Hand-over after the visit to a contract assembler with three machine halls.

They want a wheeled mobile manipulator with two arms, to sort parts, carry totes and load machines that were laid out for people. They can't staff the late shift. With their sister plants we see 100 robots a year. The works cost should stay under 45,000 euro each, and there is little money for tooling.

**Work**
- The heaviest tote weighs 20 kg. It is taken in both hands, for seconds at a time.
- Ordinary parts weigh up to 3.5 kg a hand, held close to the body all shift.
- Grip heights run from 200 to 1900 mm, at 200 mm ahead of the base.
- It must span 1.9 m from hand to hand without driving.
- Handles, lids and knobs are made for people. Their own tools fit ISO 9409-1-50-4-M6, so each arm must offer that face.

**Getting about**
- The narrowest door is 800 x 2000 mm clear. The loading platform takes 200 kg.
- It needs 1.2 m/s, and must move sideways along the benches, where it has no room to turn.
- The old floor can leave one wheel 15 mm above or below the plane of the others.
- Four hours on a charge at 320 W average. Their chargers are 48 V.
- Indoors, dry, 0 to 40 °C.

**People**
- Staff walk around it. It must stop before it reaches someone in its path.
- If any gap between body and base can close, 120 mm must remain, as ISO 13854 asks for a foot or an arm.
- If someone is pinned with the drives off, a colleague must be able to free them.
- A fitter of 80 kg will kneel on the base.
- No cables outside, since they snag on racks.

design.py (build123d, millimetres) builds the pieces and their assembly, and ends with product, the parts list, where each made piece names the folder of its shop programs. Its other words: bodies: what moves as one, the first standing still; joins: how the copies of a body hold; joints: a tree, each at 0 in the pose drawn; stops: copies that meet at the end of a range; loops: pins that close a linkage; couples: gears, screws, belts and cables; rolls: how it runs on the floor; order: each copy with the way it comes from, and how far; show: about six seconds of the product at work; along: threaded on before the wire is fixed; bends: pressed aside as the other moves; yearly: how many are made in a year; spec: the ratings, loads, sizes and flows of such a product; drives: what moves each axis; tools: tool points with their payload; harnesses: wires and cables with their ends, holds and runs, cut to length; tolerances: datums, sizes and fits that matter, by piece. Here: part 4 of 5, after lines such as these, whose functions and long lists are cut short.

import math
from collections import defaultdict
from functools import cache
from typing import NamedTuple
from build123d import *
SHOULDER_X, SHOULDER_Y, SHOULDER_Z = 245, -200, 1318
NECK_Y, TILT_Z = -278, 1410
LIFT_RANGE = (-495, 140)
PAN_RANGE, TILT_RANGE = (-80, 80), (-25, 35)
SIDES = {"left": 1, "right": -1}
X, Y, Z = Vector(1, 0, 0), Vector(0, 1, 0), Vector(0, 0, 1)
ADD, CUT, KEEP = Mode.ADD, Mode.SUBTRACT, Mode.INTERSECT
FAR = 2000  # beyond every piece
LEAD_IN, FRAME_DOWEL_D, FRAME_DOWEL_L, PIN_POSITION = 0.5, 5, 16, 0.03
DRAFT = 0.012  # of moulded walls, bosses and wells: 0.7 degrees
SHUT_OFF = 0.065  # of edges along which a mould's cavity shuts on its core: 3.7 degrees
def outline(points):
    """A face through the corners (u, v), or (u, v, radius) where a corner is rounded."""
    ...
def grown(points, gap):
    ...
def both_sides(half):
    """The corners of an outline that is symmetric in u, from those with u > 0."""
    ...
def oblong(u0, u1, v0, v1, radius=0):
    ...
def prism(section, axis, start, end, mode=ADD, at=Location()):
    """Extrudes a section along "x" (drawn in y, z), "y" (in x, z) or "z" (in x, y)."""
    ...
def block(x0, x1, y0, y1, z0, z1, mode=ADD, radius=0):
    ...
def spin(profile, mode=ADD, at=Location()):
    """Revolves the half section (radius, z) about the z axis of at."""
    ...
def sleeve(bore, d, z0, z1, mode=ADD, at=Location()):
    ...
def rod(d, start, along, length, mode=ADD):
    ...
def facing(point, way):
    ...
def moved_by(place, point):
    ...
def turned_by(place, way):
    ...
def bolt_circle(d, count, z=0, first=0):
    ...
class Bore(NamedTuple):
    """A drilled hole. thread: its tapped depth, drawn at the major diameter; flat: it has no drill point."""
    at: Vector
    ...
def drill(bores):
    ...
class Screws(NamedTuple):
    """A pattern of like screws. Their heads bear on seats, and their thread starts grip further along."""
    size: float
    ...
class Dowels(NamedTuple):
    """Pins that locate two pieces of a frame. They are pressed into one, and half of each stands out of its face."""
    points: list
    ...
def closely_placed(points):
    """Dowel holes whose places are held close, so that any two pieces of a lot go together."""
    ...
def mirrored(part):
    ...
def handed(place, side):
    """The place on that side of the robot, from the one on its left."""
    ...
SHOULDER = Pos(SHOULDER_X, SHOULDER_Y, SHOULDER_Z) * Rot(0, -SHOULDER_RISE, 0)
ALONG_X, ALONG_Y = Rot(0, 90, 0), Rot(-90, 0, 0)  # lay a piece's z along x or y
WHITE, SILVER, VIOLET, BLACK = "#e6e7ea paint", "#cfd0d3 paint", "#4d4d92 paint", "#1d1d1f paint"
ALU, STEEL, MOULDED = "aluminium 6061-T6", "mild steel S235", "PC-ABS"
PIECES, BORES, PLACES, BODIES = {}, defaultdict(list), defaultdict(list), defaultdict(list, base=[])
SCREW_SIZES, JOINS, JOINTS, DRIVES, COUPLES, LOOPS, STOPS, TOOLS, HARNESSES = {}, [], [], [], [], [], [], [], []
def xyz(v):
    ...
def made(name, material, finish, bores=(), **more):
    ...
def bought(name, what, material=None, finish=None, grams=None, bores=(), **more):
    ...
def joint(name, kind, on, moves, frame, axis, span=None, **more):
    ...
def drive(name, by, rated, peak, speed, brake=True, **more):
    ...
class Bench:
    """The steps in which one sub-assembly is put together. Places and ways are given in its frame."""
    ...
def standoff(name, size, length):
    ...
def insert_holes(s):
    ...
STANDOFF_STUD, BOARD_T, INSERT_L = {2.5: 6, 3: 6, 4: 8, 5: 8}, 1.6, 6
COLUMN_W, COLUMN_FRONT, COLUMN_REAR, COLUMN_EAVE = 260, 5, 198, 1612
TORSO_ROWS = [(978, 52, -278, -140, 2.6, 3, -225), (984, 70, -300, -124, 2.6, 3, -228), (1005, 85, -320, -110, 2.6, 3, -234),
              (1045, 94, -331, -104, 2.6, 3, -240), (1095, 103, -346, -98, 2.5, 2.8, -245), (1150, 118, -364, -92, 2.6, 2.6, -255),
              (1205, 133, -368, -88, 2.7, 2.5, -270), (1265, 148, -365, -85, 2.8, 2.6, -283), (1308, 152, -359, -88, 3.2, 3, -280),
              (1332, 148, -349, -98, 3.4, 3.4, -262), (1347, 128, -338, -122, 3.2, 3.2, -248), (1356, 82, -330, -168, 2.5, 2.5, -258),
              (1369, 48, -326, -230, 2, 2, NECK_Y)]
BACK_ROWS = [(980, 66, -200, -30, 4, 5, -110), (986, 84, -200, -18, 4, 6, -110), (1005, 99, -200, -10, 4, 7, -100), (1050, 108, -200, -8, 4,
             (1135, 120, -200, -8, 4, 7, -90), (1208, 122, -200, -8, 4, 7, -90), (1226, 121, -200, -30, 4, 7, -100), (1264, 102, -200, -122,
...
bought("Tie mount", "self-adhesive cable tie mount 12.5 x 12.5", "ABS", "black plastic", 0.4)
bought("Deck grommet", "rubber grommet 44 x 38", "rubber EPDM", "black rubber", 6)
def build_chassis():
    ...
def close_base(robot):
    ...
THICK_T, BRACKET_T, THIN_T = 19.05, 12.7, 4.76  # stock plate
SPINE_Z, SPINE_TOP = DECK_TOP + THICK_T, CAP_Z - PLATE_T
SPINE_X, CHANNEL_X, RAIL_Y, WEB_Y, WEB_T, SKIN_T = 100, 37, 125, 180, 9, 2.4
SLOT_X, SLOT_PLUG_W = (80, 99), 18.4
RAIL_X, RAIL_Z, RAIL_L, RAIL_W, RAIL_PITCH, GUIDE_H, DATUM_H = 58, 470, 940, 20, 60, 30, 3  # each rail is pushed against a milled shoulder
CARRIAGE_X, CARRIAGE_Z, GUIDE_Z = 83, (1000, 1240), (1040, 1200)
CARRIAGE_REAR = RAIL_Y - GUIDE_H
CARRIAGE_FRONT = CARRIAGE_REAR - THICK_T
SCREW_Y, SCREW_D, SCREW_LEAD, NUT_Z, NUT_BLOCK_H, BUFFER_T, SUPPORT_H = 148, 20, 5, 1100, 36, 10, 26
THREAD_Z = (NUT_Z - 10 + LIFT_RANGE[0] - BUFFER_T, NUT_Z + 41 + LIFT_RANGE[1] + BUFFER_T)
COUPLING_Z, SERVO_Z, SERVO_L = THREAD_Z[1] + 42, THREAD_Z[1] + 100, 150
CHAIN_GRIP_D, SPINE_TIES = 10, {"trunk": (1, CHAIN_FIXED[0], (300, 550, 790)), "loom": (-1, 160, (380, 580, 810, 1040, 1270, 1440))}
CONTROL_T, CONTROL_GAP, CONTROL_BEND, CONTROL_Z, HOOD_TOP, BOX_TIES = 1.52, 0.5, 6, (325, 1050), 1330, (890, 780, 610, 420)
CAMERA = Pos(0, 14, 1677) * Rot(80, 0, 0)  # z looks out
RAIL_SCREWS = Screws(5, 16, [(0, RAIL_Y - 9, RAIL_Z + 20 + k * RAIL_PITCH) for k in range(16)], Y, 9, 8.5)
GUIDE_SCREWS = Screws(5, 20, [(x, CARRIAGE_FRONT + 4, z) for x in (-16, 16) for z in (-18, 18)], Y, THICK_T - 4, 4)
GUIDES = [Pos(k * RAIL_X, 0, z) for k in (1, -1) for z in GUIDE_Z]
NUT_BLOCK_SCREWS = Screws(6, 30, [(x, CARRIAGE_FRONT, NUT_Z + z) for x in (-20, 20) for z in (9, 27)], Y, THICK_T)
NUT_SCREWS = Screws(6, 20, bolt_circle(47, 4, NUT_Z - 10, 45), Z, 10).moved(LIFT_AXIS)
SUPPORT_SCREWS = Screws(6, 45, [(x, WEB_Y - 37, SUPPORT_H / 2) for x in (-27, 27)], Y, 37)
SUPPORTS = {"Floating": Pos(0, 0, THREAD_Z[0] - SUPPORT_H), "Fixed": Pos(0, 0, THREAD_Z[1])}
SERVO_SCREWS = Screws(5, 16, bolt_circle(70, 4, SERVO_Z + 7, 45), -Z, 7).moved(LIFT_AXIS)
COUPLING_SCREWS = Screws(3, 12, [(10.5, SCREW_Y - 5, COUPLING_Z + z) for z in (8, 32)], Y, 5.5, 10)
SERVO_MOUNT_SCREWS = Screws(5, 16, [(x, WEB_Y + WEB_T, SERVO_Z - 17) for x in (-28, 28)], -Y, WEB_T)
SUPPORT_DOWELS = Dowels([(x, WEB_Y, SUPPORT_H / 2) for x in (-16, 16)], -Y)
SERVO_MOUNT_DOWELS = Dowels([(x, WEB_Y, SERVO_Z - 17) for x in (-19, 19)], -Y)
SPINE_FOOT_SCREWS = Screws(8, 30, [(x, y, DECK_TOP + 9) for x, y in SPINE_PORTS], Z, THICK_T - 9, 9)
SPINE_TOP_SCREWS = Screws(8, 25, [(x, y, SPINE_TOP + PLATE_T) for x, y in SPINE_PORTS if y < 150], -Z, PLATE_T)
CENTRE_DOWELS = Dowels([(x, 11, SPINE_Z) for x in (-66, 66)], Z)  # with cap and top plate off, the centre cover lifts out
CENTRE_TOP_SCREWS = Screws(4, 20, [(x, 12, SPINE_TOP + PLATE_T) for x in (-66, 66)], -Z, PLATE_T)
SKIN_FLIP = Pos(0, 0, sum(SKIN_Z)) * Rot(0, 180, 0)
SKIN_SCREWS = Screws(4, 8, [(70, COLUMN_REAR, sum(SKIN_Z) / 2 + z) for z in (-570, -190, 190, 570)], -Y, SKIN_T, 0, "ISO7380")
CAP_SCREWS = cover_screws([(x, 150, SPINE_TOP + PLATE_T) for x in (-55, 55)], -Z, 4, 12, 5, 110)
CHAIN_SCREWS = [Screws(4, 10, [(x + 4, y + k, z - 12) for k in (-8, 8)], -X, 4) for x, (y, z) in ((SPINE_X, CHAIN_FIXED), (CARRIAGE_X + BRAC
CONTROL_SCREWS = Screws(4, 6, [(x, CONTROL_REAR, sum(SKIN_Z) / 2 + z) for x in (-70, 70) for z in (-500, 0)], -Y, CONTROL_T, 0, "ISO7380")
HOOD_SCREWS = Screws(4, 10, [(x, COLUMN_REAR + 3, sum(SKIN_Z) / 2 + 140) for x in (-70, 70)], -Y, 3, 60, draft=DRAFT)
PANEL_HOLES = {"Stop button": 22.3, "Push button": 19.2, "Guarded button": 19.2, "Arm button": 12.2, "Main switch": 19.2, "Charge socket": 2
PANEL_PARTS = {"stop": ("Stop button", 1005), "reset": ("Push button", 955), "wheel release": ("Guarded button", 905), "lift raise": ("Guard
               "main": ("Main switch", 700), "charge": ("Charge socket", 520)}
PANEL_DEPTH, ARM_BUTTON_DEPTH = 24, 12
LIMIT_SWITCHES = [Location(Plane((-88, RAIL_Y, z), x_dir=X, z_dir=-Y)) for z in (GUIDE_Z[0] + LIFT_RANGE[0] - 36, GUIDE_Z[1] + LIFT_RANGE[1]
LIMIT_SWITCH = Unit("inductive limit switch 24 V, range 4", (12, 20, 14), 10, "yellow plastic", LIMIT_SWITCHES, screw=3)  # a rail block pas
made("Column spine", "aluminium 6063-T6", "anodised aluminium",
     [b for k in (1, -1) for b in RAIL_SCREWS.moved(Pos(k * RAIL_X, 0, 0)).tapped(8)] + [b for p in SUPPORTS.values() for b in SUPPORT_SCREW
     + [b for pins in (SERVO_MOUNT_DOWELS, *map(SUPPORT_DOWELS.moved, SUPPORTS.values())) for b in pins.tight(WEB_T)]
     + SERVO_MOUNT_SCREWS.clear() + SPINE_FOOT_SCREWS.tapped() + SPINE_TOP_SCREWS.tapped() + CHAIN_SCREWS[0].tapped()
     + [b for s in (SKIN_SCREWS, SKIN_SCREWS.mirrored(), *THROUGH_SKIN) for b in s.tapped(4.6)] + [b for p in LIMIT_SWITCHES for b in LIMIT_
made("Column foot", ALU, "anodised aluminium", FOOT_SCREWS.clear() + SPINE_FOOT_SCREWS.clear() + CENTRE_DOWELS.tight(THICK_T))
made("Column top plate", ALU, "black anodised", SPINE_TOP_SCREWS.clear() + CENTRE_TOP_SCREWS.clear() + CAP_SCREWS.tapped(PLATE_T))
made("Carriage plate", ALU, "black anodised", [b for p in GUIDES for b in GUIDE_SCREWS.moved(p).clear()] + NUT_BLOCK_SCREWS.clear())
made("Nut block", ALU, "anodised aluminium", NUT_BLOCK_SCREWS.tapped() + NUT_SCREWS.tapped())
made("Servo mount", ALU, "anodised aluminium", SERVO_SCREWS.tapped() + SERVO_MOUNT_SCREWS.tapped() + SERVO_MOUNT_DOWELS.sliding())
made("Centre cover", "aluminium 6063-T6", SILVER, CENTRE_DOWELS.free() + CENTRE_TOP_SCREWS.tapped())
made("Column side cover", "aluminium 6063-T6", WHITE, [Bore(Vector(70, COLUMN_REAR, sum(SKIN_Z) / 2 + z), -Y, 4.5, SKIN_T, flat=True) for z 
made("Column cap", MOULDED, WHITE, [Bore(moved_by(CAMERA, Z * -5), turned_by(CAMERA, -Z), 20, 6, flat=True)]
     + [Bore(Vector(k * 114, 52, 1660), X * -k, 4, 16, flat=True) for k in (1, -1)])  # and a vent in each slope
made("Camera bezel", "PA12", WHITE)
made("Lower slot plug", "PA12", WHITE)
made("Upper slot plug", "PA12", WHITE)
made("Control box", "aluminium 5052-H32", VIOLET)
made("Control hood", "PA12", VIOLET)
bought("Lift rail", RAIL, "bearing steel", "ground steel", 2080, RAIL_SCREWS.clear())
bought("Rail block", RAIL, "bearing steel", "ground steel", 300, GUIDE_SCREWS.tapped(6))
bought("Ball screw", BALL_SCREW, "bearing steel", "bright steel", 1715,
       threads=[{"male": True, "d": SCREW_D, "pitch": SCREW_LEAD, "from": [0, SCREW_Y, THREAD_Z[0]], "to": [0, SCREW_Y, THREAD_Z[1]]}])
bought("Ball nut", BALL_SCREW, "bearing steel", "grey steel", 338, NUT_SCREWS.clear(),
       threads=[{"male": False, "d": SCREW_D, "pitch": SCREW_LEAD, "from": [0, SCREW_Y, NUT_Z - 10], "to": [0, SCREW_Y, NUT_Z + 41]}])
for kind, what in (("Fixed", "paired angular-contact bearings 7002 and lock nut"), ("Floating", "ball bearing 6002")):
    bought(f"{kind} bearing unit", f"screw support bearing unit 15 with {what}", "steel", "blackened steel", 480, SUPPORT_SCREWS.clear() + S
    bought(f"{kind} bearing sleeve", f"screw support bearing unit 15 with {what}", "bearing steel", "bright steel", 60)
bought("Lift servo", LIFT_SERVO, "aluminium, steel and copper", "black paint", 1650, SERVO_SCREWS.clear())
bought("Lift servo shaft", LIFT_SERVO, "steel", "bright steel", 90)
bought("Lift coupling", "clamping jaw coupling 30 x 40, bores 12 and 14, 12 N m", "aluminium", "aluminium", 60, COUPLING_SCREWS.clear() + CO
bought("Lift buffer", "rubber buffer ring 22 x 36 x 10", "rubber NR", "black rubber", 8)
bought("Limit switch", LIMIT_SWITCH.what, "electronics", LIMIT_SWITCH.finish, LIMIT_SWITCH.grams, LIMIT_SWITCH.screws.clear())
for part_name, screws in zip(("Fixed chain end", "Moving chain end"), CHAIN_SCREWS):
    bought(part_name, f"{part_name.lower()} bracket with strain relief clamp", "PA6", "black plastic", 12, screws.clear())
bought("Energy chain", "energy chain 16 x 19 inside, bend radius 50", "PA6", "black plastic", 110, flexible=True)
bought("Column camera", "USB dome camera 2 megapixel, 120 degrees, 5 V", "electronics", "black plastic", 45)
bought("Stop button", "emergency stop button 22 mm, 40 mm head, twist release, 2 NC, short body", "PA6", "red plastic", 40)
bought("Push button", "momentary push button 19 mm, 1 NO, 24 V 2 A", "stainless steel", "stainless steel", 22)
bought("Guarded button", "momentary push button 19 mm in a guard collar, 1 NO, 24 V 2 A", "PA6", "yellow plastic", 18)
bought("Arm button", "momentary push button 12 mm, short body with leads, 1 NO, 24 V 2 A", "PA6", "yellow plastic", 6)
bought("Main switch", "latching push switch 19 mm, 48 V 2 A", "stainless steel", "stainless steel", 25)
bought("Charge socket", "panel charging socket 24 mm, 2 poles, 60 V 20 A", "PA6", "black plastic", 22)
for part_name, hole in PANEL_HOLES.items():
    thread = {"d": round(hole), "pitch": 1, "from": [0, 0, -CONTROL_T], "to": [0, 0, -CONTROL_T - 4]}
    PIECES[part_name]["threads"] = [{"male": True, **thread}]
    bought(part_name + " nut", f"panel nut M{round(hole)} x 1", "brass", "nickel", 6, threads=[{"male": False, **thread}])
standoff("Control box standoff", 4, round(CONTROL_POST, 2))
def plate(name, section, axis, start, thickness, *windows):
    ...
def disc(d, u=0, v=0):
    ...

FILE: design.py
def hood_body(wall=0):
    low = CONTROL_Z[1] + SEAM - wall
    with BuildPart() as body:
        prism([(COLUMN_REAR - wall, low), (CONTROL_REAR - wall, low), (CONTROL_REAR - wall, 1130, 60), (COLUMN_REAR + 8 - wall, HOOD_TOP - 1 - wall), (COLUMN_REAR - wall, HOOD_TOP - wall)],
              "x", -COLUMN_W, COLUMN_W)
        prism(both_sides([(COLUMN_W / 2 - wall - DRAFT * rise, COLUMN_REAR + rise) for rise in (-10, 60)]), "z", 0, FAR, KEEP)
    return body.part


def make_control_hood():
    with BuildPart() as hood:
        hollowed(hood_body, 2, HOOD_SCREWS)
        drill(HOOD_SCREWS.clear())
    return hood.part


def panel_part(name, head, deep=PANEL_DEPTH):
    r = round(PANEL_HOLES[name]) / 2
    with BuildPart() as part:
        spin([(0, -deep), (r - 1, -deep), (r - 1, -8), (r, -8), (r, 0), *head])
    return part.part


def make_stop_button(): return panel_part("Stop button", [(15, 0), (15, 11), (11, 11), (11, 20), (20, 20), (20, 36, 8), (0, 39)])
def make_push_switch(name): return panel_part(name, [(11, 0), (10.5, 2), (8, 2), (8, 3), (0, 3)])
def make_guarded_button(): return panel_part("Guarded button", [(13, 0), (13, 10), (11, 10), (10, 2), (8, 2), (8, 3), (0, 3)])
def make_arm_button(): return panel_part("Arm button", [(7.5, 0), (7, 1.5), (5, 1.5), (5, 2.5), (0, 2.5)], ARM_BUTTON_DEPTH)
def make_charge_socket(): return panel_part("Charge socket", [(16, 0), (16, 3), (10, 3), (10, -6), (0, -6)])


def make_panel_nut(name):
    d = round(PANEL_HOLES[name])
    with BuildPart() as nut:
        prism([tuple(p)[:2] for p in bolt_circle(1.155 * (d + 5), 6)], "z", -CONTROL_T - 4, -CONTROL_T)
        Hole(d / 2, 20)
    return nut.part


PANEL, CHAIN_MOVERS = {}, []


def build_column():
    bench = Bench("column", "base")
    spine = bench.put("Column spine")
    for pins in (SERVO_MOUNT_DOWELS, *map(SUPPORT_DOWELS.moved, SUPPORTS.values())):
        bench.dowels(pins, spine)
    tie_mounts(bench, spine, {f"{side} {z}": ((k * SPINE_X, y, z), X * k, Z) for side, (k, y, heights) in SPINE_TIES.items() for z in heights})
    for k, x in enumerate((RAIL_X, -RAIL_X)):
        bench.put("Lift rail", Pos(x, 0, 0), -Y)
        bench.screw(RAIL_SCREWS.moved(Pos(x, 0, 0)))
        for place in GUIDES[2 * k:2 * k + 2]:
            bench.put("Rail block", place, Z, RAIL_Z + RAIL_L + 45 - place.position.Z, "torso")
    spindle = Bench("lift spindle", "lift screw")
    screw, nut = spindle.step([spindle.copy("Ball screw"), spindle.copy("Ball nut", body="torso")])
    spindle.put("Nut block", way=Z, travel=180, body="torso")
    spindle.on("torso").screw(NUT_SCREWS)  # the nut floats 0.3 in its block, and is set in line with the rails
    for (kind, place), way, z, end in zip(SUPPORTS.items(), (-Z, Z), (THREAD_Z[0], THREAD_Z[1] - BUFFER_T), LIFT_RANGE):
        buffer = spindle.put("Lift buffer", Pos(0, SCREW_Y, z), way, 90, "base")
        unit, rings = spindle.step([spindle.copy(f"{kind} bearing unit", place, "base"), spindle.copy(f"{kind} bearing sleeve", place)], way, 80)
        JOINS.extend([[rings, screw, "press"], [buffer, unit, "glue"]])  # the rings are a push fit, held by lock nut or circlip
        STOPS.append({"joint": "lift", "at": end, "between": [nut, buffer]})
    coupling = spindle.put("Lift coupling", way=Z, join=(screw, "clamp"))
    bench.mount(spindle, -Y)
    bench.screw(*(SUPPORT_SCREWS.moved(place) for place in SUPPORTS.values()))
    bench.put("Servo mount", path=[[0, -FRAME_DOWEL_L / 2 - 1, 0], [0, 0, 10], [0, -80, 0]])  # over the coupling, then on to its dowels
    bench.screw(SERVO_MOUNT_SCREWS)
    servo, shaft = bench.step([bench.copy("Lift servo"), bench.copy("Lift servo shaft", body="lift screw")], Z)
    bench.screw(SERVO_SCREWS, travel=SERVO_L + 15)
    JOINS.append([coupling, shaft, "clamp"])
    bench.on("lift screw").screw(COUPLING_SCREWS, travel=60)
    aside = Bench("carriage unit", "torso")
    carriage = aside.put("Carriage plate")
    for pins in BRACKET_DOWELS:
        aside.dowels(pins, carriage)
    bench.mount(aside, -Y)
    bench.on("torso").screw(NUT_BLOCK_SCREWS, *(GUIDE_SCREWS.moved(place) for place in GUIDES))
    for place in LIMIT_SWITCHES:
        bench.put("Limit switch", place, -Y)
        bench.screw(LIMIT_SWITCH.screws.moved(place))
    for side, (place, screws) in zip(SIDES, BRACKETS):
        aside = Bench(f"{side} bracket unit", "torso", place)
        aside.dowels(TORSO_DOWEL, aside.put("Slot bracket"))
        bench.mount(aside, -screws.along)
        bench.on("torso").screw(screws)
    tie_mounts(bench.on("torso"), "Slot bracket-1", {name: ((CARRIAGE_X + BRACKET_T / 2, y, CABLE_SLOT_Z - CABLE_SLOT_H / 2), Z, -Y) for name, y in (("slot in", 28), ("slot out", -25))})
    bench.on("torso").put("Slot cover", SLOT_COVERS[0], -X, join=("Slot bracket-1", "glue"))
    for piece, screws, body in zip(("Fixed chain end", "Moving chain end"), CHAIN_SCREWS, ("base", "torso")):
        bench.put(piece, way=X, body=body)
        bench.on(body).screw(screws)
    CHAIN_MOVERS.extend(["Moving chain end-1", *bench.steps[-1]["put"]])  # the chain rolls away ahead of its moving end
    bench.put("Energy chain", way=X, join=("Fixed chain end-1", "snap"))  # it snaps on to the moving end too
    aside = Bench("column foot unit", "base")
    aside.dowels(CENTRE_DOWELS, aside.put("Column foot"))
    bench.mount(aside, -Z)
    bench.screw(SPINE_FOOT_SCREWS)
    bench.put("Centre cover", way=Z, travel=SPINE_TOP - SPINE_Z)
    bench.put("Column top plate", way=Z)
    bench.screw(SPINE_TOP_SCREWS, CENTRE_TOP_SCREWS)
    joint("lift", "slide", "base", "torso", Pos(RAIL_X, RAIL_Y - 10, NUT_Z), Z, LIFT_RANGE)
    joint("lift screw", "hinge", "base", "lift screw", Pos(0, SCREW_Y, THREAD_Z[1] + SUPPORT_H / 2), Z)
    COUPLES.append({"follows": "lift screw", "drive": "lift", "ratio": -360 / SCREW_LEAD, "between": [screw, nut], "unit": True})
    drive("lift", (servo, shaft), 1400, 4000, 150)
    return bench

def close_column(robot):
    for place, sign in ((Location(), 1), (SKIN_FLIP, -1)):
        cover = robot.copy("Column side cover", place)
        robot.step([cover], path=[[35 * sign, 0, 0], [0, 220, 0]])
        robot.screw(SKIN_SCREWS.moved(place))
        for piece, z in (("Lower slot plug", 338), ("Upper slot plug", SPINE_TOP - 15)):
            robot.put(piece, Pos(sign * (SLOT_X[1] - BOND - SLOT_PLUG_W / 2), 0, z), -Y, 20, join=(cover, "glue"))
    cap = Bench("column cap unit", "base")
    shell = cap.put("Column cap")
    bezel = cap.put("Camera bezel", way=-Y, join=(shell, "glue"))
    cap.put("Column camera", CAMERA, turned_by(CAMERA, Z), join=(bezel, "glue"))
    robot.mount(cap, Z)
    robot.screw(CAP_SCREWS, travel=110)
    tie_mounts(robot, cover, {f"box {z}": ((-45, COLUMN_REAR, z), Y, -Z) for z in BOX_TIES})
    robot.step([robot.copy("Control box standoff", facing((x, COLUMN_REAR, z), Y)) for x, _, z in CONTROL_SCREWS.seats], Y, 10)
    panel = Bench("control panel", "base")
    panel.put("Control box")
    for name, (piece, z) in PANEL_PARTS.items():
        place = Pos(0, CONTROL_REAR, z) * ALONG_Y
        PANEL[name] = panel.put(piece, place, Y), place
        panel.put(piece + " nut", place, -Y)
    robot.mount(panel, Y, 140)
    robot.screw(CONTROL_SCREWS)
    robot.put("Control hood", way=Y)
    robot.screw(HOOD_SCREWS, travel=55)


# ---------------------------------------------------------------- torso frame
MOUNT_HALF, MOUNT_HIGH, MOUNT_LINE, FRAME_TOP = 48, 43, LARGE.flange_end + 14.5, 1322
BACK_PLATE_Y, FRONT_PLATE_Y = SHOULDER_Y + MOUNT_HALF, SHOULDER_Y - MOUNT_HALF - THIN_T
BRACKET_FRONT, BRACKET_FOOT, BRACKET_TOP, CABLE_SLOT_Z, CABLE_SLOT_H = BACK_PLATE_Y + THICK_T, 1045, 1200, 1120, 26
BRACKET_OUTLINE = [(CARRIAGE_REAR, CARRIAGE_Z[0]), (CARRIAGE_REAR, CARRIAGE_Z[1]), (60, CARRIAGE_Z[1], 10), (20, BRACKET_TOP, 10), (BRACKET_FRONT, BRACKET_TOP),
                   (BRACKET_FRONT, 1120), (-58, BRACKET_FOOT, 20), (20, BRACKET_FOOT, 10), (60, CARRIAGE_Z[0], 10)]
BRACKET_SCREWS = Screws(6, 25, [(CARRIAGE_X + BRACKET_T, CARRIAGE_FRONT + THICK_T / 2, z) for z in (1010, 1080, 1150, 1230)], -X, BRACKET_T)
BRACKETS = [(Location(), BRACKET_SCREWS), (Pos(-2 * CARRIAGE_X - BRACKET_T, 0, 0), BRACKET_SCREWS.mirrored())]
SLOT_COVER_T, SLOT_COVER_Y = 1.02, (-6, 20)  # from the torso's back into the column, over the cables in the left bracket
SLOT_COVERS = [Pos(CARRIAGE_X - SLOT_COVER_T, 0, 0), Pos(CARRIAGE_X + BRACKET_T, 0, 0)]
BACK_PLATE_SCREWS = Screws(6, 35, [(k * (CARRIAGE_X + BRACKET_T / 2), BACK_PLATE_Y, z) for k in (1, -1) for z in (1132, 1172, 1190)], Y, THICK_T)
BRACKET_DOWELS = [Dowels([(k * CARRIAGE_X, CARRIAGE_FRONT + THICK_T / 2, z) for z in (1040, 1205)], X * k) for k in (1, -1)]
TORSO_DOWEL = Dowels([(CARRIAGE_X + BRACKET_T / 2, BRACKET_FRONT, 1152)], -Y)  # the torso hangs on two of these while its screws go in
PITCH_MODULE = SHOULDER * MODULE_PLACES[0]
MOUNT_SCREWS = [Screws(6, length, [(k * (MOUNT_HALF + t), v, MOUNT_LINE) for v in (-33, -18, 18, 33)], X * -k, t)
                for k, t, length in ((-1, THICK_T, 30), (1, THIN_T, 16))]  # through the back plate, through the front plate
MOUNT_PATTERNS = [(s := screws.moved(PITCH_MODULE), s.mirrored()) for screws in MOUNT_SCREWS]
MOUNT_DOWELS = [Dowels([(k * MOUNT_HALF, v, MOUNT_LINE) for v in (-25.5, 25.5)], X * -k) for k in (-1, 1)]  # the edge that is the rear one on the left, on the right
SHOULDER_DOWELS = [pins.moved(handed(PITCH_MODULE, side)) for pins, side in zip(MOUNT_DOWELS, SIDES)]
SHELF_SCREWS = Screws(4, 12, [(x, BACK_PLATE_Y + THICK_T / 2, FRAME_TOP + THIN_T) for x in (-20, 20)], -Z, THIN_T)
FLANK_SCREWS = cover_screws([(CARRIAGE_X + BRACKET_T, y, z) for y, z in ((-36, 1170), (-52, 1062))], -X, 4, 10, 3, 40)._replace(draft=5 * DRAFT)
NAPE_SCREWS = cover_screws([(x, BRACKET_FRONT, 1295) for x in (-55, 55)], -Y, 4, 10, 3, 60)
CHEST_POST, CHEST_SOCKET, CHEST_STAY, STAY_X, STAY_Y = 100, 5, 20, 82, SHOULDER_Y - 15
CHEST_POSTS = cover_screws([(x, FRONT_PLATE_Y - CHEST_POST + CHEST_SOCKET, z) for x in (-38, 38) for z in (1240, 1280)], Y, 4, 8, 0, 30)  # they enter sockets in the chest shell
CHEST_SCREWS = cover_screws([(x, STAY_Y, FRAME_TOP + THIN_T + CHEST_STAY) for x in (STAY_X, -STAY_X)], -Z, 3, 10, 6, 8)
TORSO_BOARD, TORSO_BOARD_SIZE = Location(Plane((0, BACK_PLATE_Y - BOARD_RISE, 1168), x_dir=X, z_dir=-Y)), (110, 70)
TORSO_BOARD_SCREWS = Screws(3, 6, [(x, y, BOARD_T) for x in (-50, 50) for y in (-30, 30)], -Z, BOARD_T)

# The neck: two bus servos, each with z along its output and its body toward +y
SERVO_W, SERVO_NOSE, SERVO_TAIL, SERVO_H, HORN_H = 28.5, 11.25, 35.25, 34, 3
PAN_SERVO = Pos(0, NECK_Y, FRAME_TOP + THIN_T + SERVO_H / 2)
TILT_SERVO = Location(Plane((0, NECK_Y, TILT_Z), x_dir=-Y, z_dir=X))
NECK_Z = FRAME_TOP + THIN_T + SERVO_H + HORN_H
HORN_SCREWS = Screws(2.5, 8, bolt_circle(14, 4, SERVO_H / 2 + HORN_H + 4, 45), -Z, 4)
NECK_SCREWS = Screws(2.5, 10, bolt_circle(14, 4, SERVO_H / 2 + HORN_H + 6, 45), -Z, 6).moved(PAN_SERVO)
SERVO_FOOT_SCREWS = Screws(2.5, 10, [(x, y, -SERVO_H / 2 - THIN_T) for x in (-11, 11) for y in (-6, 22)], Z, THIN_T)
SERVO_SIDE_SCREWS = Screws(2.5, 8, [(-SERVO_W / 2 - 3, y, z) for y in (16, 27) for z in (-6, 6)], X, 3, 30)
HEAD_POST_Y, CAMERA_Y, EYE_Z = NECK_Y - 12, -310, 1466
HEAD_SCREWS = Screws(4, 12, [(x, HEAD_POST_Y - 6, 1446) for x in (-12, 12)], Y, 6)
VISOR_SCREWS = Screws(3, 8, [(x, -319, 1425) for x in (-42, 42)], Z, 2.5, 25)  # from under the chin
EYE_SCREWS = Screws(3, 8, [(x, CAMERA_Y - 2, EYE_Z) for x in (-50, 50)], Y, 2)

BORES["Carriage plate"] += [b for _, s in BRACKETS for b in s.tapped()] + [b for pins in BRACKET_DOWELS for b in pins.tight()]
made("Slot bracket", ALU, "black anodised", BRACKET_SCREWS.clear() + BACK_PLATE_SCREWS.tapped()[:3] + FLANK_SCREWS.tapped(BRACKET_T) + CHAIN_SCREWS[1].tapped(BRACKET_T)
     + BRACKET_DOWELS[0].sliding(BRACKET_T) + TORSO_DOWEL.tight())
made("Torso back plate", ALU, "anodised aluminium", BACK_PLATE_SCREWS.clear() + [b for s in MOUNT_PATTERNS[0] for b in s.clear()] + SHELF_SCREWS.tapped() + NAPE_SCREWS.tapped()
     + TORSO_BOARD_SCREWS._replace(length=8).moved(TORSO_BOARD * Pos(0, 0, -BOARD_RISE)).tapped()
     + [b for place, _ in BRACKETS for b in TORSO_DOWEL.moved(place).sliding(THICK_T)] + [b for pins in SHOULDER_DOWELS for b in pins.tight(THICK_T)])
made("Torso front plate", ALU, "anodised aluminium", [b for s in MOUNT_PATTERNS[1] for b in s.clear()] + CHEST_POSTS.moved(Pos(0, CHEST_POST - CHEST_SOCKET, 0)).tapped(THIN_T))
standoff("Chest standoff", 4, CHEST_POST)
made("Slot cover", "aluminium 5052-H32", "black anodised")
made("Shoulder mount", ALU, "anodised aluminium", LARGE.case_screws.tapped() + [b for s in MOUNT_SCREWS for b in s._replace(length=s.grip + 11.5).tapped()]
     + [b for pins in MOUNT_DOWELS for b in pins.sliding()])
TOLERANCES["Shoulder mount"] = {"features": closely_placed(Vector(p) + pins.out * 3 for pins in MOUNT_DOWELS for p in pins.points)}
TOLERANCES["Torso back plate"] = {"features": closely_placed(p - pins.out * 3 for pins in SHOULDER_DOWELS for p in pins.points)}
made("Neck shelf", ALU, "anodised aluminium", SHELF_SCREWS.clear() + SERVO_FOOT_SCREWS.moved(PAN_SERVO).clear() + CHEST_SCREWS.moved(Pos(0, 0, -CHEST_STAY)).tapped(THIN_T))
standoff("Shoulder standoff", 3, CHEST_STAY)
made("Head post", ALU, "black anodised", HORN_SCREWS.moved(TILT_SERVO).clear() + HEAD_SCREWS.tapped())
made("Torso board", "FR4", "green")
NECK_SERVO = "serial bus servo 12 V, 2 N m, with absolute encoder"
bought("Neck servo", NECK_SERVO, "aluminium and steel", "black plastic", 76, SERVO_FOOT_SCREWS.tapped() + SERVO_SIDE_SCREWS.tapped())
bought("Neck servo horn", NECK_SERVO, "aluminium", "aluminium", 6, HORN_SCREWS.tapped(5))
bought("Depth camera", "stereo depth camera 90 x 25 x 25, USB-C, 5 V", "electronics", "#2a2a2c plastic", 75, EYE_SCREWS.clear())
bought("Speaker", "voice module with speaker 40 mm, 12 V 3 W", "electronics", "black plastic", 30)
bought("Chest lamp", "LED backlight module, cyan, 12 V 1 W", "electronics", "white plastic", 10)


def make_slot_bracket(): return plate("Slot bracket", BRACKET_OUTLINE, "x", CARRIAGE_X, BRACKET_T, stadium(-85, 66, CABLE_SLOT_H, CABLE_SLOT_Z))
def make_torso_front_plate(): return plate("Torso front plate", both_sides([(109, 1230, 5), (85, FRAME_TOP, 5)]), "y", FRONT_PLATE_Y, THIN_T, oblong(-24, 24, 1256, 1306, 10))
def make_shoulder_mount(): return plate("Shoulder mount", oblong(-MOUNT_HALF, MOUNT_HALF, -MOUNT_HIGH, MOUNT_HIGH, 3), "z", LARGE.flange_end, RING_W, disc(LARGE.body_d))
def make_torso_board(): return flat_board(TORSO_BOARD_SIZE, TORSO_BOARD_SCREWS)


def make_slot_cover():
    half = CABLE_SLOT_H / 2 + 7
    with BuildPart() as cover:
        prism(oblong(*SLOT_COVER_Y, CABLE_SLOT_Z - half, CABLE_SLOT_Z + half, 3), "x", 0, SLOT_COVER_T)
    return cover.part


def make_neck_shelf():
    wing = [(20, STAY_Y - 11, 5), (STAY_X + 5, STAY_Y - 6, 4), (STAY_X + 5, STAY_Y + 6, 4), (30, STAY_Y + 25, 10)]
    return plate("Neck shelf", both_sides([(16, NECK_Y - 11, 4), *wing, (30, BRACKET_FRONT, 4)]), "z", FRAME_TOP, THIN_T)


def make_torso_back_plate():
    return plate("Torso back plate", both_sides([(98, 1122, 5), (98, 1205, 20), (104, 1244, 10), (84, FRAME_TOP, 5)]), "y", BACK_PLATE_Y, THICK_T, oblong(-40, 40, 1215, 1295, 15))


def make_neck_servo():
    with BuildPart() as case:
        block(-SERVO_W / 2, SERVO_W / 2, -SERVO_NOSE, SERVO_TAIL, -SERVO_H / 2, SERVO_H / 2, radius=2)
        sleeve(0, 20.1, SERVO_H / 2 - 4.05, SERVO_H, CUT)
        drill(BORES["Neck servo"])
    return case.part


def make_neck_servo_horn(): return plate("Neck servo horn", disc(20), "z", SERVO_H / 2 - 4, HORN_H + 4)


def make_head_post():
    x = SERVO_H / 2 + HORN_H
    with BuildPart() as post:
        prism([(x, TILT_Z - 12), (x + 4, TILT_Z - 12), (x + 4, 1454, 3), (-x, 1454, 3), (-x, 1438), (x, 1438, 5)], "y", HEAD_POST_Y, NECK_Y + 12)
        prism([(HEAD_POST_Y, TILT_Z - 12, 11), (NECK_Y + 12, TILT_Z - 12, 11), (NECK_Y + 12, 1460), (HEAD_POST_Y, 1460)], "x", -30, 30, KEEP)
        drill(BORES["Head post"])
    return post.part


def make_depth_camera():
    with BuildPart() as camera:
        prism(stadium(-45, 45, 25, EYE_Z), "y", CAMERA_Y - 25, CAMERA_Y)
        prism(stadium(-55, 55, 10, EYE_Z), "y", CAMERA_Y - 2, CAMERA_Y)
        for x, d in ((-31, 13), (-8, 7), (8, 7), (31, 13)):
            rod(d, (x, CAMERA_Y - 25, EYE_Z), Y, 1, CUT)
        drill(BORES["Depth camera"])
    return camera.part


# ---------------------------------------------------------------- torso and head shells
TORSO_WALL, HEAD_WALL, YOKE_T, YOKE_GLUE, PANEL_T, NECK_D = 3, 2, 2.3, 0.15, 1.4, 84
CHEST_SEAM, NECK_GAP, FLANK_GAP, ARM_HOLE = -292, NECK_D / 2 + 1.5, 1, disc(113, SHOULDER_Y, 1289)  # the seam lies at the widest line
BROWS, BROW_Z = [disc(76, sign * 165, SHOULDER_Y) for sign in SIDES.values()], 1320  # seen from above: they blunt the wall where the arm holes run out in the shoulders' top
TONGUE_HALF, TONGUE_TIP = NECK_GAP + 3, (NECK_GAP - 1, NECK_Y + 16)  # the nape's tongue closes the gap behind the neck, and tapers for its mould
TONGUE = [TONGUE_TIP, (TONGUE_HALF, SHOULDER_Y + SEAM)]
FLANK_EDGE = [(-272, 960), (-287, 1005, 60), (-306, 1160, 42), (-186, 1184, 30), (-163, 1215, 30), (-138, 1268), (20, 1268), (20, 960)]
YOKE_EDGE = [(15, -364, 1150, 14), (39, -365, 1172, 24), (57, -355, 1316, 30), (134, -302, 1336, 10), (122, -200, 1344, 14),  # x, y, z, radius; laid on at 45 degrees
             (NECK_GAP + 16, -202, 1358, 20), (TONGUE_HALF + SEAM, -202, 1358, 3), (NECK_GAP, NECK_Y - 4, 1370, 0)]  # open behind the neck, so that the chest draws off forward
LIGHT_Z, LIGHT_TOP, LIGHT_R, LIGHT_W, LIGHT_BACK, SPEAKER_Z, SPEAKER_Y = 1149, 1190, 41, 7, -355, 1078, -330
CHEST_GATE, DISH_R, DISH_DEPTH = Vector(0, -368, 1201), 40, 0.55  # a dish under the yoke panel clears the stub of the chest's sprue
HEAD_PANEL = [(-300, 1430, 8), (-212, 1434, 14), (-212, 1486, 14), (-300, 1494, 8)]  # y, z: sunk in each side
ARM_BUTTONS = {side: facing((sign * 80, -107, 1292), Y) for side, sign in SIDES.items()}  # each frees one arm, and is sunk in a well behind its shoulder
BUTTON_WELL_D, EDGE_X, EDGE_W, EDGE_H, EDGE_LEAD_Y = 20, 22, 15, 4, -250
EDGE_LINE = [(-266, TORSO_ROWS[0][0]), (-139, TORSO_ROWS[0][0]), (-125, BACK_ROWS[0][0]), (-36, BACK_ROWS[0][0])]  # y, z: a safety edge under each flank
made("Chest shell", MOULDED, WHITE)
for side, sign in SIDES.items():
    made(f"{side.title()} flank shell", MOULDED, VIOLET, [Bore(Vector(sign * 106, -205, 1085), X * -sign, 4, 16, flat=True),  # vent
                                                          Bore(Vector(sign * EDGE_X, EDGE_LEAD_Y, EDGE_LINE[0][1]), Z, 9, TORSO_WALL + 1, flat=True)])
bought("Safety edge", f"self-adhesive pressure-sensitive safety edge {EDGE_W} x {EDGE_H}, {EDGE_LINE[-1][0] - EDGE_LINE[0][0]} long, 25 N, with 8k2 end resistor and lead", "rubber EPDM", "#4d4d92 rubber", 16)
made("Nape shell", MOULDED, WHITE)
for part_name in ("Left shoulder shell", "Right shoulder shell", "Neck"):
    made(part_name, "PA12", WHITE)
made("Yoke panel", MOULDED, VIOLET, CHEST_SCREWS.clear()[:2])
made("Head shell", "PA12", SILVER)
made("Light guide", "resin", "#35f0f5 plastic")
made("Visor", "PA12", BLACK)


@cache
def trunk_body(wall=0):
    with BuildPart() as body:
        add([torso_body(wall), back_body(wall)])
    return body.part


def light_band(gap):
    def u_shape(r, top):
        return outline(both_sides([(r, LIGHT_Z + LIGHT_R - r, r - 8), (r, top)]))

    with BuildSketch() as band:
        add(u_shape(LIGHT_R + gap, LIGHT_TOP + gap))
        add(u_shape(LIGHT_R - LIGHT_W - gap, LIGHT_TOP + 5), mode=CUT)
    return band.sketch


def light_gap(mode, more=0):
    """The yoke panel's gap for the light guide. It narrows outward, so that the mould shuts off on leaning faces."""
    return loft([Plane.XZ.offset(-y) * light_band(gap + more) for y, gap in ((-372, 0.15), (-356, 1.6))], ruled=True, mode=mode)


def white_shell(body, y0, y1, *screws, x0=-200, z0=900, more=()):
    hollowed(body, TORSO_WALL, *screws, more=more)
    block(x0, 200, y0, y1, z0, 1400, KEEP)
    prism(grown(FLANK_EDGE, SEAM), "x", -200, 200, CUT)
    prism(ARM_HOLE, "x", -200, 200, CUT)
    for section in BROWS:
        prism(section, "z", BROW_Z, 1400, CUT)
    rod(NECK_D + 2, (0, NECK_Y, 1340), Z, 50, CUT)


NAPE_PLAN = both_sides([*TONGUE, (200, SHOULDER_Y + SEAM), (200, 20)])


def button_wells(share):
    """The wells of the arm buttons, with this share of their wall and floor."""
    r, floor, high = BUTTON_WELL_D / 2 + share * COVER_WALL, -share * CONTROL_T, 30
    return [spin([(0, floor), (r, floor), (r + 2 * DRAFT * high, high), (0, high)], Mode.PRIVATE, place) for place in ARM_BUTTONS.values()]


def make_nape_shell():
    top, lean = Vector(0, NECK_Y, TORSO_ROWS[-1][0]), Vector(0, DRAFT, 1).normalized()
    with BuildPart() as shell:
        white_shell(trunk_body, NECK_Y, 20, NAPE_SCREWS, more=button_wells(1))
        add(button_wells(0), mode=CUT)
        rod(NECK_D + 22, top - Z * TORSO_WALL, lean, TORSO_WALL / 2)  # the collar leans for draft
        rod(NECK_D + 40, top, lean, TORSO_WALL, CUT)
        rod(NECK_D + 3, top - Z * 10, Z, 20, CUT)
        prism(NAPE_PLAN, "z", 900, 1400, KEEP)
        drill(NAPE_SCREWS.clear() + [Bore(place.position, -Y, PANEL_HOLES["Arm button"], CONTROL_T, flat=True) for place in ARM_BUTTONS.values()])
    return shell.part

@cache
def make_left_shoulder_shell():
    with BuildPart() as shell:
        white_shell(torso_body, CHEST_SEAM, SHOULDER_Y, CHEST_SCREWS, x0=NECK_GAP, z0=1100)
        prism(grown(both_sides(TONGUE), SEAM), "z", BROW_Z, 1400, CUT)
        drill(CHEST_SCREWS.clear())
    return shell.part


def make_chest_shell():
    with BuildPart() as seat_ring:
        spin([(18.6, -360), (21.6, -360), (21, SPEAKER_Y), (19.2, SPEAKER_Y)], at=Pos(0, 0, SPEAKER_Z) * ALONG_Y)
        add(torso_body(PANEL_T), mode=KEEP)
    with BuildPart() as shell:
        white_shell(torso_body, -400, SHOULDER_Y, CHEST_POSTS)
        block(-200, 200, CHEST_SEAM, 0, 1100, 1400, CUT)
        add(seat_ring.part)
        prism(light_band(0.1), "y", -400, -340, CUT)
        for z in (SPEAKER_Z - 11, SPEAKER_Z, SPEAKER_Z + 11):
            for x in (-6, 6):
                prism(slot(2.4, x, z - 4.5, z + 4.5), "y", -400, SPEAKER_Y, CUT)
        for p in CHEST_POSTS.seats:
            cored = 15 if p.Z < 1260 else 12  # down to the wall
            spin([(0, 0), (4.9, 0), (4.2, 1), (4.1, CHEST_SOCKET), (3.3, CHEST_SOCKET), (3.2, cored), (0, cored)], CUT, facing(p, -Y))
    return shell.part


WINDOW_X = CARRIAGE_X + BRACKET_T + 0.6
BRACKET_WINDOW = [(WINDOW_X, BRACKET_FOOT - 1), (WINDOW_X, BRACKET_TOP + 1), (0, BRACKET_TOP + 1 + SHUT_OFF * WINDOW_X), (0, BRACKET_FOOT - 1 - SHUT_OFF * WINDOW_X)]


@cache
def flank_body(wall=0):
    """The trunk, with the hollow corner between its two bodies rounded outside."""
    body = trunk_body(wall)
    return body if wall else body.fillet(TORSO_WALL / 2, creases(body, 40).filter_by(lambda edge: edge.center().Z < FRAME_TOP))


@cache
def flank():
    with BuildPart() as shell:
        hollowed(flank_body, TORSO_WALL, FLANK_SCREWS, roots=True)
        prism(FLANK_EDGE, "x", FLANK_GAP / 2, 200, KEEP)
        prism(BRACKET_WINDOW, "y", -29, 0, CUT)
        drill(FLANK_SCREWS.clear())
    return shell.part


def vented(name, blank):
    with BuildPart() as shell:
        add(blank)
        drill(BORES[name])
    return shell.part


def make_right_shoulder_shell(): return mirrored(make_left_shoulder_shell())
def make_left_flank_shell(): return vented("Left flank shell", flank())
def make_right_flank_shell(): return vented("Right flank shell", mirrored(flank()))


def make_safety_edge():
    with BuildPart() as edge:
        prism([*EDGE_LINE, *((y, z - EDGE_H, 3) for y, z in reversed(EDGE_LINE))], "x", -EDGE_W / 2, EDGE_W / 2)
    return edge.part


def make_yoke_panel():
    lay = math.sqrt(0.5)
    with BuildSketch() as pattern:
        add(outline(both_sides([(x, (y + z) * lay, r) for x, y, z, r in YOKE_EDGE])))
        with Locations((0, (NECK_Y + TORSO_ROWS[-1][0] + 1) * lay)):
            Ellipse(NECK_D / 2 + 1, (NECK_D / 2 + 2) * lay, mode=CUT)
    with BuildPart() as panel:
        prism(pattern.sketch, "z", 1000, 1300, at=Rot(45, 0, 0))
        prism([(-400, 1100), (-300, 1100), (-300, 1318), (-100, 1318), (-100, 1400), (-400, 1400)], "x", -200, 200, KEEP)
        drill(BORES["Yoke panel"])
        add(torso_body(-YOKE_GLUE - YOKE_T), mode=KEEP)
        add(torso_body(-YOKE_GLUE), mode=CUT)
        light_gap(CUT)
        with Locations(CHEST_GATE + Y * (DISH_R - DISH_DEPTH - YOKE_GLUE)):
            Sphere(DISH_R, mode=CUT)
    return panel.part


def make_light_guide():
    with BuildPart() as guide:
        prism(light_band(-0.1), "y", -400, LIGHT_BACK)
        add(torso_body(-YOKE_GLUE - YOKE_T), mode=KEEP)
    return guide.part


def make_chest_lamp():
    with BuildPart() as lamp:
        prism(light_band(2), "y", LIGHT_BACK, LIGHT_BACK + 4)
    return lamp.part


def make_speaker():
    with BuildPart() as speaker:
        spin([(0, 4), (16, 0), (21, 0), (21, 4), (12, 9), (12, 16), (0, 16)], at=Pos(0, SPEAKER_Y, SPEAKER_Z) * ALONG_Y)
    return speaker.part


def neck_body(wall=0):
    with BuildPart() as body:
        spin([(0, NECK_Z + 3 * wall), (NECK_D / 2 - wall, NECK_Z + 3 * wall), (NECK_D / 2 - wall, 1370), (34 - wall, TILT_Z - 3 + wall), (0, TILT_Z - 3 + wall)], at=Pos(0, NECK_Y, 0))
    return body.part


def make_neck():
    screws = SERVO_SIDE_SCREWS.moved(TILT_SERVO)
    with BuildPart() as neck:
        hollowed(neck_body, 2, screws)
        rod(16, (0, NECK_Y - 24, NECK_Z), Z, NECK_SCREWS.grip + 1, CUT)  # cable way
        drill(screws.clear() + NECK_SCREWS.clear())
    return neck.part


def visor_zone(gap):
    """The face, and the strip of the brow above it."""
    return both_sides([(68 + gap, 1420 - gap, 16), (70 + gap, 1530)])


def make_head_shell():
    with BuildPart() as bulkhead:
        block(-90, 90, HEAD_POST_Y - HEAD_SCREWS.grip, HEAD_POST_Y, 1438, 1530)
        for p in EYE_SCREWS.seats:
            rod(9, (p[0], CAMERA_Y, EYE_Z), Y, HEAD_POST_Y - CAMERA_Y)
        prism(oblong(-42, 42, 1457, 1495, 6), "y", -300, -280, CUT)
    with BuildPart() as shell:
        add(head_body())
        add(head_body(HEAD_WALL + 1).cut(bulkhead.part, *bosses(VISOR_SCREWS)), mode=CUT)
        add(prism(visor_zone(0), "y", -350, -322, Mode.PRIVATE) - head_body(PANEL_T + GLUE_LINE), mode=CUT)
        add(prism(HEAD_PANEL, "x", -90, 90, Mode.PRIVATE) - head_body(0.6), mode=CUT)
        prism(oblong(-61, 61, 1427, 1497, 12), "y", -350, -325, CUT)
        prism(slot(82, 0, NECK_Y - 54, NECK_Y + 51), "z", 1380, 1418, CUT)
        drill(HEAD_SCREWS.clear() + VISOR_SCREWS.clear() + insert_holes(EYE_SCREWS))
    return shell.part


def make_visor():
    def funnel(wall):
        return [Plane.XZ.offset(-y) * outline(oblong(-w - wall, w + wall, z0 - wall, z1 + wall, 10 + wall))
                for y, w, z0, z1 in ((-340.5 + wall, 58, 1430, 1494), (-331 + wall, 51, EYE_Z - 20, EYE_Z + 19))]

    with BuildPart() as visor:
        add(head_body())
        prism(visor_zone(-0.3), "y", -350, -322.3, KEEP)
        add(head_body(PANEL_T), mode=CUT)
        loft(funnel(1.5))
        for x, y, z in VISOR_SCREWS.seats:
            block(x - 5, x + 5, -338, y + 5, z + VISOR_SCREWS.grip, 1443)
        drill(insert_holes(VISOR_SCREWS))
        loft(funnel(0), mode=CUT)
        prism(stadium(-45.3, 45.3, 25.6, EYE_Z), "y", -350, -320, CUT)
    return visor.part


def build_torso():
    bench = Bench("torso frame", "torso")
    back = bench.put("Torso back plate")
    for pins in SHOULDER_DOWELS:
        bench.dowels(pins, back)
    tie_mounts(bench, back, {f"{side} arm button": ((sign * 68, BACK_PLATE_Y, 1200), -Y, Z) for side, sign in SIDES.items()})
    board_on_standoffs(bench, "Torso board", TORSO_BOARD, TORSO_BOARD_SCREWS)
    for side, screws in zip(SIDES, MOUNT_PATTERNS[0]):
        bench.mount(ARMS[side], -Y, 60)
        bench.screw(screws)
    tie_mounts(bench, bench.put("Torso front plate", way=-Y), {"chest": ((0, FRONT_PLATE_Y, 1243), -Y, Z)})
    bench.screw(*MOUNT_PATTERNS[1])
    shelf = Bench("pan unit", "torso")
    shelf.put("Neck shelf")
    neck_servo(shelf, "head pan", PAN_SERVO, "neck", Z, PAN_RANGE)
    shelf.screw(SERVO_FOOT_SCREWS.moved(PAN_SERVO))
    bench.mount(shelf, Z)
    bench.screw(SHELF_SCREWS)
    bench.step([bench.copy("Shoulder standoff", Pos(x, y, FRAME_TOP + THIN_T)) for x, y, _ in CHEST_SCREWS.seats], Z, 10)
    nape = Bench("nape unit", "torso")
    nape.put("Nape shell")
    for place in ARM_BUTTONS.values():
        nape.put("Arm button", place, Y)
        nape.put("Arm button nut", place, -Y, 15)
    bench.mount(nape, Y, 160)
    bench.screw(NAPE_SCREWS, travel=60)
    return bench


def neck_servo(bench, name, place, moves, way, span):
    parts = bench.step([bench.copy("Neck servo", place), bench.copy("Neck servo horn", place, moves)], way)
    joint(name, "hinge", bench.body, moves, place * Pos(0, 0, SERVO_H / 2), Z, span)
    drive(name, parts, 1, 2, 60, False)


def fit_flanks(torso):
    for piece, screws in (("Left flank shell", FLANK_SCREWS), ("Right flank shell", FLANK_SCREWS.mirrored())):
        shell = torso.put(piece, way=-screws.along, travel=130)
        torso.screw(screws, travel=40)
        torso.put("Safety edge", Pos(screws.along * -EDGE_X), -Z, 20, join=(shell, "glue"))


def fit_head(robot):
    neck = robot.on("neck")
    neck.put("Neck", way=Z)
    neck.screw(NECK_SCREWS)
    tilt = Bench("tilt unit", "neck")
    neck_servo(tilt, "head tilt", TILT_SERVO, "head", None, TILT_RANGE)
    tilt.put("Head post", way=X, body="head")
    tilt.on("head").screw(HORN_SCREWS.moved(TILT_SERVO))
    neck.mount(tilt, Z)
    neck.screw(SERVO_SIDE_SCREWS.moved(TILT_SERVO), travel=35)
    skull = Bench("head unit", "head")
    shell = skull.put("Head shell")
    skull.inserts(EYE_SCREWS, shell)
    head = robot.on("head")
    head.mount(skull, Z)
    head.screw(HEAD_SCREWS)
    head.put("Depth camera", way=-Y)
    head.screw(EYE_SCREWS)
    face = Bench("visor unit", "head")
    face.inserts(VISOR_SCREWS, face.put("Visor"))
    head.mount(face, -Y, 40)
    head.screw(VISOR_SCREWS, travel=30)


def close_torso(robot):
    """Two screws in the shoulders free the chest, with head and arms in place."""
    torso = robot.on("torso")
    chest = Bench("chest unit", "torso")
    shell = chest.put("Chest shell")
    guide = chest.put("Light guide", way=-Y, join=(shell, "glue"))
    chest.put("Chest lamp", way=Y, join=(guide, "glue"))
    chest.put("Speaker", way=Y, join=(shell, "glue"))
    for side, sign in SIDES.items():
        chest.put(f"{side.title()} shoulder shell", way=Y, join=(shell, "glue"))
    chest.put("Yoke panel", way=(Z - Y).normalized(), join=(shell, "glue"))
    torso.step([torso.copy("Chest standoff", facing((x, FRONT_PLATE_Y, z), -Y)) for x, _, z in CHEST_POSTS.seats], -Y, 10)
    torso.mount(chest, -Y, 250)
    torso.screw(CHEST_SCREWS, travel=30)


# ---------------------------------------------------------------- the whole robot
ARMS = {side: build_arm(side) for side in SIDES}
ROBOT = Bench("robot", "base")
ROBOT.mount(build_chassis())
ROBOT.mount(build_column(), Z)
COLUMN_UP = ROBOT.screw(FOOT_SCREWS, travel=150, aside=Y * -600)
fit_flanks(ROBOT.on("torso"))
ROBOT.mount(build_torso(), -Y, 260)
TORSO_UP = ROBOT.on("torso").screw(BACK_PLATE_SCREWS)
ROBOT.on("torso").put("Slot cover", SLOT_COVERS[1], X, join=("Slot bracket-1", "glue"))  # once the trunk cables lie in the slot
close_column(ROBOT)
fit_head(ROBOT)
close_torso(ROBOT)
close_base(ROBOT)


# ---------------------------------------------------------------- wiring
SENSOR_PINS, LAMP_PINS = "+24V_AUX GND CANH_S CANL_S", "+24V_LAMPS LAMP"
WHEEL_SOCKETS = (("front left", "FL", 70, -62), ("front right", "FR", -100, -60), ("rear right", "RR", -50, 62), ("rear left", "RL", 62, 62))  # in the order of their CAN line

POWER_SOCKETS = {  # on the power board, J1 onward: series, x, y, nets by pin. Neighbours that would do harm if swapped are of different series
    "battery": ("XT90", -23, -51, "GND +48V"), "contactor 1": ("XT90", -49, -51, "+48V +48V_MID"), "contactor 2": ("XT90", -75, -51, "+48V_MID +48V_DRIVE"),
    "charger": ("XT30", -46.5, -8, "GND +48V_CHARGER"), "converter": ("Mini-Fit", -22, -15, "+48V_CONVERTER +24V GND GND"),
    "lift": ("Mini-Fit", -22, 62, "+48V_LIFT GATES_LIFT CANH_5 GND RAISE CANL_5"),
    "torso": ("Mini-Fit", 28, 62, "+48V_R +24V_TORSO +48V_SAFE CANH_L CANH_R +48V_L GND GND FREE_ARMS CANL_L CANL_R GND"),
    **{f"{name} wheel": ("Micro-Fit", x, y, f"+48V_{tag} CANH_{k} CANH_{k + 1} +48V_SAFE GND CANL_{k} CANL_{k + 1} FREE_WHEELS") for k, (name, tag, x, y) in enumerate(WHEEL_SOCKETS, 1)},
    "computer": ("Micro-Fit", 104, -26, "+24V_LOGIC GND"),
    "controller": ("Micro-Fit", 96, -6, "+24V_LOGIC CANH_1 CANH_S CANH_L CANH_R LIMIT_LOW LAMP_ON GND CANL_1 CANL_S CANL_L CANL_R LIMIT_HIGH MIRROR_2"),
    "safety relay": ("JST PH", -95, 9, "+48V_PILOT +24V_RELAY STOPPED MIRRORS COIL_1 GND COIL_2 +48V_SAFE +24V_RESCUE FIELD_0 FIELD_4 EDGE_L EDGE_R"),
    "coil 1": ("JST XH", -104, -9, "COIL_1 GND MIRROR_2 MIRRORS"), "coil 2": ("JST XH", -104, 0, "COIL_2 GND +24V_RELAY MIRROR_2"),
    "release": ("JST GH", -104, 18, "STOPPED FREE_WHEELS STOPPED RAISE"),
    "lower limit": ("JST PH", 84, 62, "+24V_AUX GND LIMIT_LOW"), "upper limit": ("JST PH", 100, 62, "+24V_AUX GND LIMIT_HIGH"),
    **{f"floor {k}": ("JST PH", *at, SENSOR_PINS) for k, at in enumerate(((50, -66), (14, -66), (-104, 36), (104, 26)), 1)},
    **{f"sonar {k}": ("JST PH", *at, SENSOR_PINS) for k, at in enumerate(((104, -42), (104, 14), (-104, 27), (-104, -22)), 1)},
    **{f"lamp {k}": ("JST PH", *at, LAMP_PINS) for k, at in enumerate(((50, -56), (14, -56), (-104, 45), (104, 38)), 1)},
    "shunt": ("Micro-Fit", -80, 62, "+48V_SHUNT GND"), "guards": ("JST GH", 84, 46, "STOPPED EDGE_L EDGE_R"),
    **{f"field {k}": ("JST GH", *at, f"FIELD_{k - 1} FIELD_{k}") for k, at in enumerate(((32, -66), (104, 50), (92, -66), (32, -44)), 1)},
}
TORSO_SOCKETS = {"J1": (28, -20), "J2": (38, 21), "J3": (-38, 21), "J4": (46, 4), "J5": (-46, 4), "J6": (-40, -27), "J7": (-24, -28), "J8": (26, 27), "J9": (-26, 27),
                 "J10": (47, -6), "J11": (-47, -6), "J12": (4, -28), "J13": (-9, -28), "J14": (30, -7)}

# Rails:  +48V        battery, fused at 40 A, on 8 mm2 silicone wire: two contactors in series, converter (7.5 A), charge socket (10 A, behind a diode).
#         +48V_DRIVE  behind the contactors: each arm, each wheel module and the shunt regulator 7.5 A, the lift 10 A. The first contactor charges it
#                     through a self-protecting PTC, which is switched with its coil; the second follows after 0.5 s. The controller loads the rail only
#                     once the second's mirror contact has opened, and holds each branch to its fuse, and their sum to the battery's.
#         +48V_SAFE   through the safety relay, 1 A: the gate supply of every drive, which is its torque-off input.
#         +24V        converter, 10 A: computer and motion controller 5 A, torso 3 A, brake release 5 A, rescue buttons 1 A, and 2 A each for
#                     safety relay and coils (0.7 A), sensors and limit switches (1 A), and lamps (0.5 A).
#         +12V        torso board, 3 A: neck servos, chest lamp, voice module.
# Drives: each arm module's motor, brake and two encoders go to its own driver board on the arm's bus; wrist actuators and hand hang on
#         the forearm board; steering actuators, hub motors and the lift servo have their drivers inside.
# CAN:    each arm is a line from the controller to its forearm board, and the chassis a line out to each steering actuator and back that ends in the
#         lift servo: 1 Mbit/s, 120 ohm at both ends. Sonars and floor sensors are a star of their own at 125 kbit/s. Every pair is twisted.
# Stop:   both contacts of the stop button, the four lidars' field contacts in one loop, and the two edges under the torso go to the safety relay.
#         The computer sets the lidars' fields by the way and speed of travel; they are guards of one channel, not certified safety scanners.
#         The relay drops both contactors, the torso's 24 V and +48V_SAFE, so that bridges are dead and brakes close even while the rolling wheels
#         feed the rail. It resets only by its button, and only if both mirror contacts have closed.
#         The shunt regulator takes the braking energy that the battery can't.
# Rescue: while the relay is off, four buttons put 24 V on the rail as long as they are held; with a flat battery the charger feeds them.
#         One lifts the wheels' brakes. One feeds the lift servo's gates and its jog input, which raises the torso at 20 mm/s and can't lower it.
#         One behind each shoulder lifts that arm's brakes alone and shorts its motors, so that it sinks at 12 degrees a second with 10 kg in the hand.
# Twist:  each joint's grommets are pushed in with the joint at the middle of its range, where its wires lie straight.
FREE_LENGTHS = {  # by the end of a harness's name: the lengths between its ends and holds, in turn
    "motor": [22], "brake": [6], "arm bus 0": [95], "arm control 0": [100], "arm bus 1": [50, 32, 155, 100, 100, 54, 32], "arm bus 3": [50, 32, 165, 130, 95, 54, 32],
    "arm bus 2": [120], "arm control 2": [115], "arm bus 4": [135], "arm control 4": [145], "arm bus 5": [50, 32, 105, 51, 50], "wrist actuator A": [42],
    "wrist actuator B": [42], "hand": [33, 170], "battery": [155], "contactor 1": [235], "coil 1": [120], "contactor 2": [240], "coil 2": [190], "shunt": [260],
    "converter": [320], "safety relay": [170], "computer": [135], "controller": [240], "Ethernet": [185],
    "lidar 1": [285, 85, 210], "lidar 2": [390, 375, 155, 120], "lidar 3": [140, 180, 140], "lidar 4": [250, 120, 250, 140],
    "sonar 1": [175, 105], "sonar 2": [330, 145], "sonar 3": [300, 140], "sonar 4": [190, 105], "corner 1": [240, 250, 145, 160], "corner 2": [255, 265, 145, 160],
    "corner 3": [200, 190, 192, 185, 190], "corner 4": [210, 200, 192, 185, 190], "front left wheel": [145, 170], "hub motor": [48, 55, 120, 47, 90],
    "front right wheel": [130, 170], "rear left wheel": [260, 135, 170], "rear right wheel": [280, 130, 170],
    "column loom": [215, 290, 290, 405, 195, 210, 240, 240, 240, 180, 265, 155, 135, 315], "trunk": [230, 125, 260, 250, 255, 180, 115, 703, 110, 53, 160, 125, 210, 305, 155],
    "control panel": [145, 110, 155, 115, 120, 130, 115, 180, 200, 285, 150, 450, 140, 225, 150], "pan servo": [245], "tilt servo": [320], "chest lamp": [235],
    "speaker": [210], "arm button": [75, 170], "safety edge": [200],
}
BUS_PINS, CONTROL_PINS, BUS, SIGNAL = "+48V GND", "+48V_SAFE CANH CANL FREE", "AWG18 silicone", "AWG26 silicone"
JOINT_BUS = "AWG20 silicone"  # through the hollow joints, as it bears more twist
MICRO_FIT = {"amps": 8.5}  # with contacts for AWG18
COLOURS = {"+48V_SAFE": "pink", "+48": "red", "+24": "orange", "+12": "brown", "GND": "black", "CANH": "yellow", "CANL": "green", "U": "blue", "V": "grey", "W": "violet"}
POWER_NETS = ("GND", "U", "V", "W")
LABELLED = "labelled, and cut to reach only its own socket"


def socket(board, ref, **more):
    return {"board": board, "ref": ref, "keyed": LABELLED, **more}


def power_socket(name):
    return socket("Power board-1", f"J{list(POWER_SOCKETS).index(name) + 1}", **(MICRO_FIT if name == "shunt" or "wheel" in name else {}))


def plug(copy, by, frame, at, out, row=X, **more):
    return {"on": copy, "by": by, "at": xyz(moved_by(frame, at)), "out": xyz(turned_by(frame, out)), "row": xyz(turned_by(frame, row)), **more}


def unit_plug(name, k, by, copy=1):
    unit = UNITS[name]
    return plug(f"{name}-{copy}", by, unit.places[copy - 1], (*unit.sockets[k][:2], unit.size[2] + 1), Z, Y, keyed=LABELLED)


def grip(grommet, sense):
    piece, k = grommet.rsplit("-")
    place = PLACES[piece][int(k) - 1]
    return {"by": grommet, "at": xyz(moved_by(place, Z * (0.6 - GROMMET_L / 2))), "along": xyz(turned_by(place, Z * sense))}


def tie(name, bundle):
    mount, place = TIES[name]
    return {"tie": mount, "at": xyz(moved_by(place, Z * (TIE_MOUNT_H + bundle / 2 + 0.2))), "along": xyz(turned_by(place, X))}


def post_tie(name, z, side, along, bundle):
    at = Vector(*ROOF_POSTS[name], z) + side * (ROOF_POST_FLATS / 2 + bundle / 2 + 0.2)
    return {"tie": f"Roof post-{list(ROOF_POSTS).index(name) + 1}", "at": xyz(at), "along": xyz(along)}


def wires(nets, size, amps, a="a", b="b", pins=None, far_nets=None, far_pins=None):
    """One wire a pin; those of the supply take the size given."""
    out = []
    for k, (net, far) in enumerate(zip(nets.split(), (far_nets or nets).split())):
        strong = net in POWER_NETS or net[0] == "+" and net != "+48V_SAFE"
        colour = next((c for start, c in COLOURS.items() if net.startswith(start)), "white")
        out.append([net if far == net else f"{net}>{far}", f"{a}.{pins[k] if pins else k + 1}", f"{b}.{far_pins[k] if far_pins else k + 1}",
                    f"{size if strong else SIGNAL} {colour}", amps if strong else 0.1])
    return out


def from_pins(name, pins, size, amps, a="a", b="b"):
    """Wires from these pins of a socket on the power board to the same pins of the far plug."""
    nets = POWER_SOCKETS[name][3].split()
    return wires(" ".join(nets[pin - 1] for pin in pins), size, amps, a, b, pins, far_pins=pins)


def pairs(name, pins, a="a", b="b"):
    """A screened cable of twisted pairs, likewise."""
    nets = POWER_SOCKETS[name][3].split()
    return {"kind": f"{len(pins) // 2}x2x0.14 screened twisted pair chain cable", "d": 4, "from": a, "to": b,
            "cores": [[nets[pin - 1], str(pin), str(pin), colour, 0.1] for pin, colour in zip(pins, ("white", "brown", "green", "yellow"))]}


def harness(name, ends, runs, holds=None, after=None, **conductors):
    lengths, laid = iter(FREE_LENGTHS[max((key for key in FREE_LENGTHS if name.endswith(key)), key=len)]), []
    for run in runs:
        words = run if isinstance(run, dict) else {"via": run}
        *stops, last = words["via"]
        laid.append({**words, "via": [item for stop in stops for item in ((stop, next(lengths, 0)) if isinstance(stop, str) else (xyz(stop),))] + [last]})
    HARNESSES.append({"name": name, "ends": ends, "holds": holds or {}, "runs": laid, **({"after": after} if after else {}), **conductors})


def braided(*via):
    return {"via": via, "cover": "braid"}
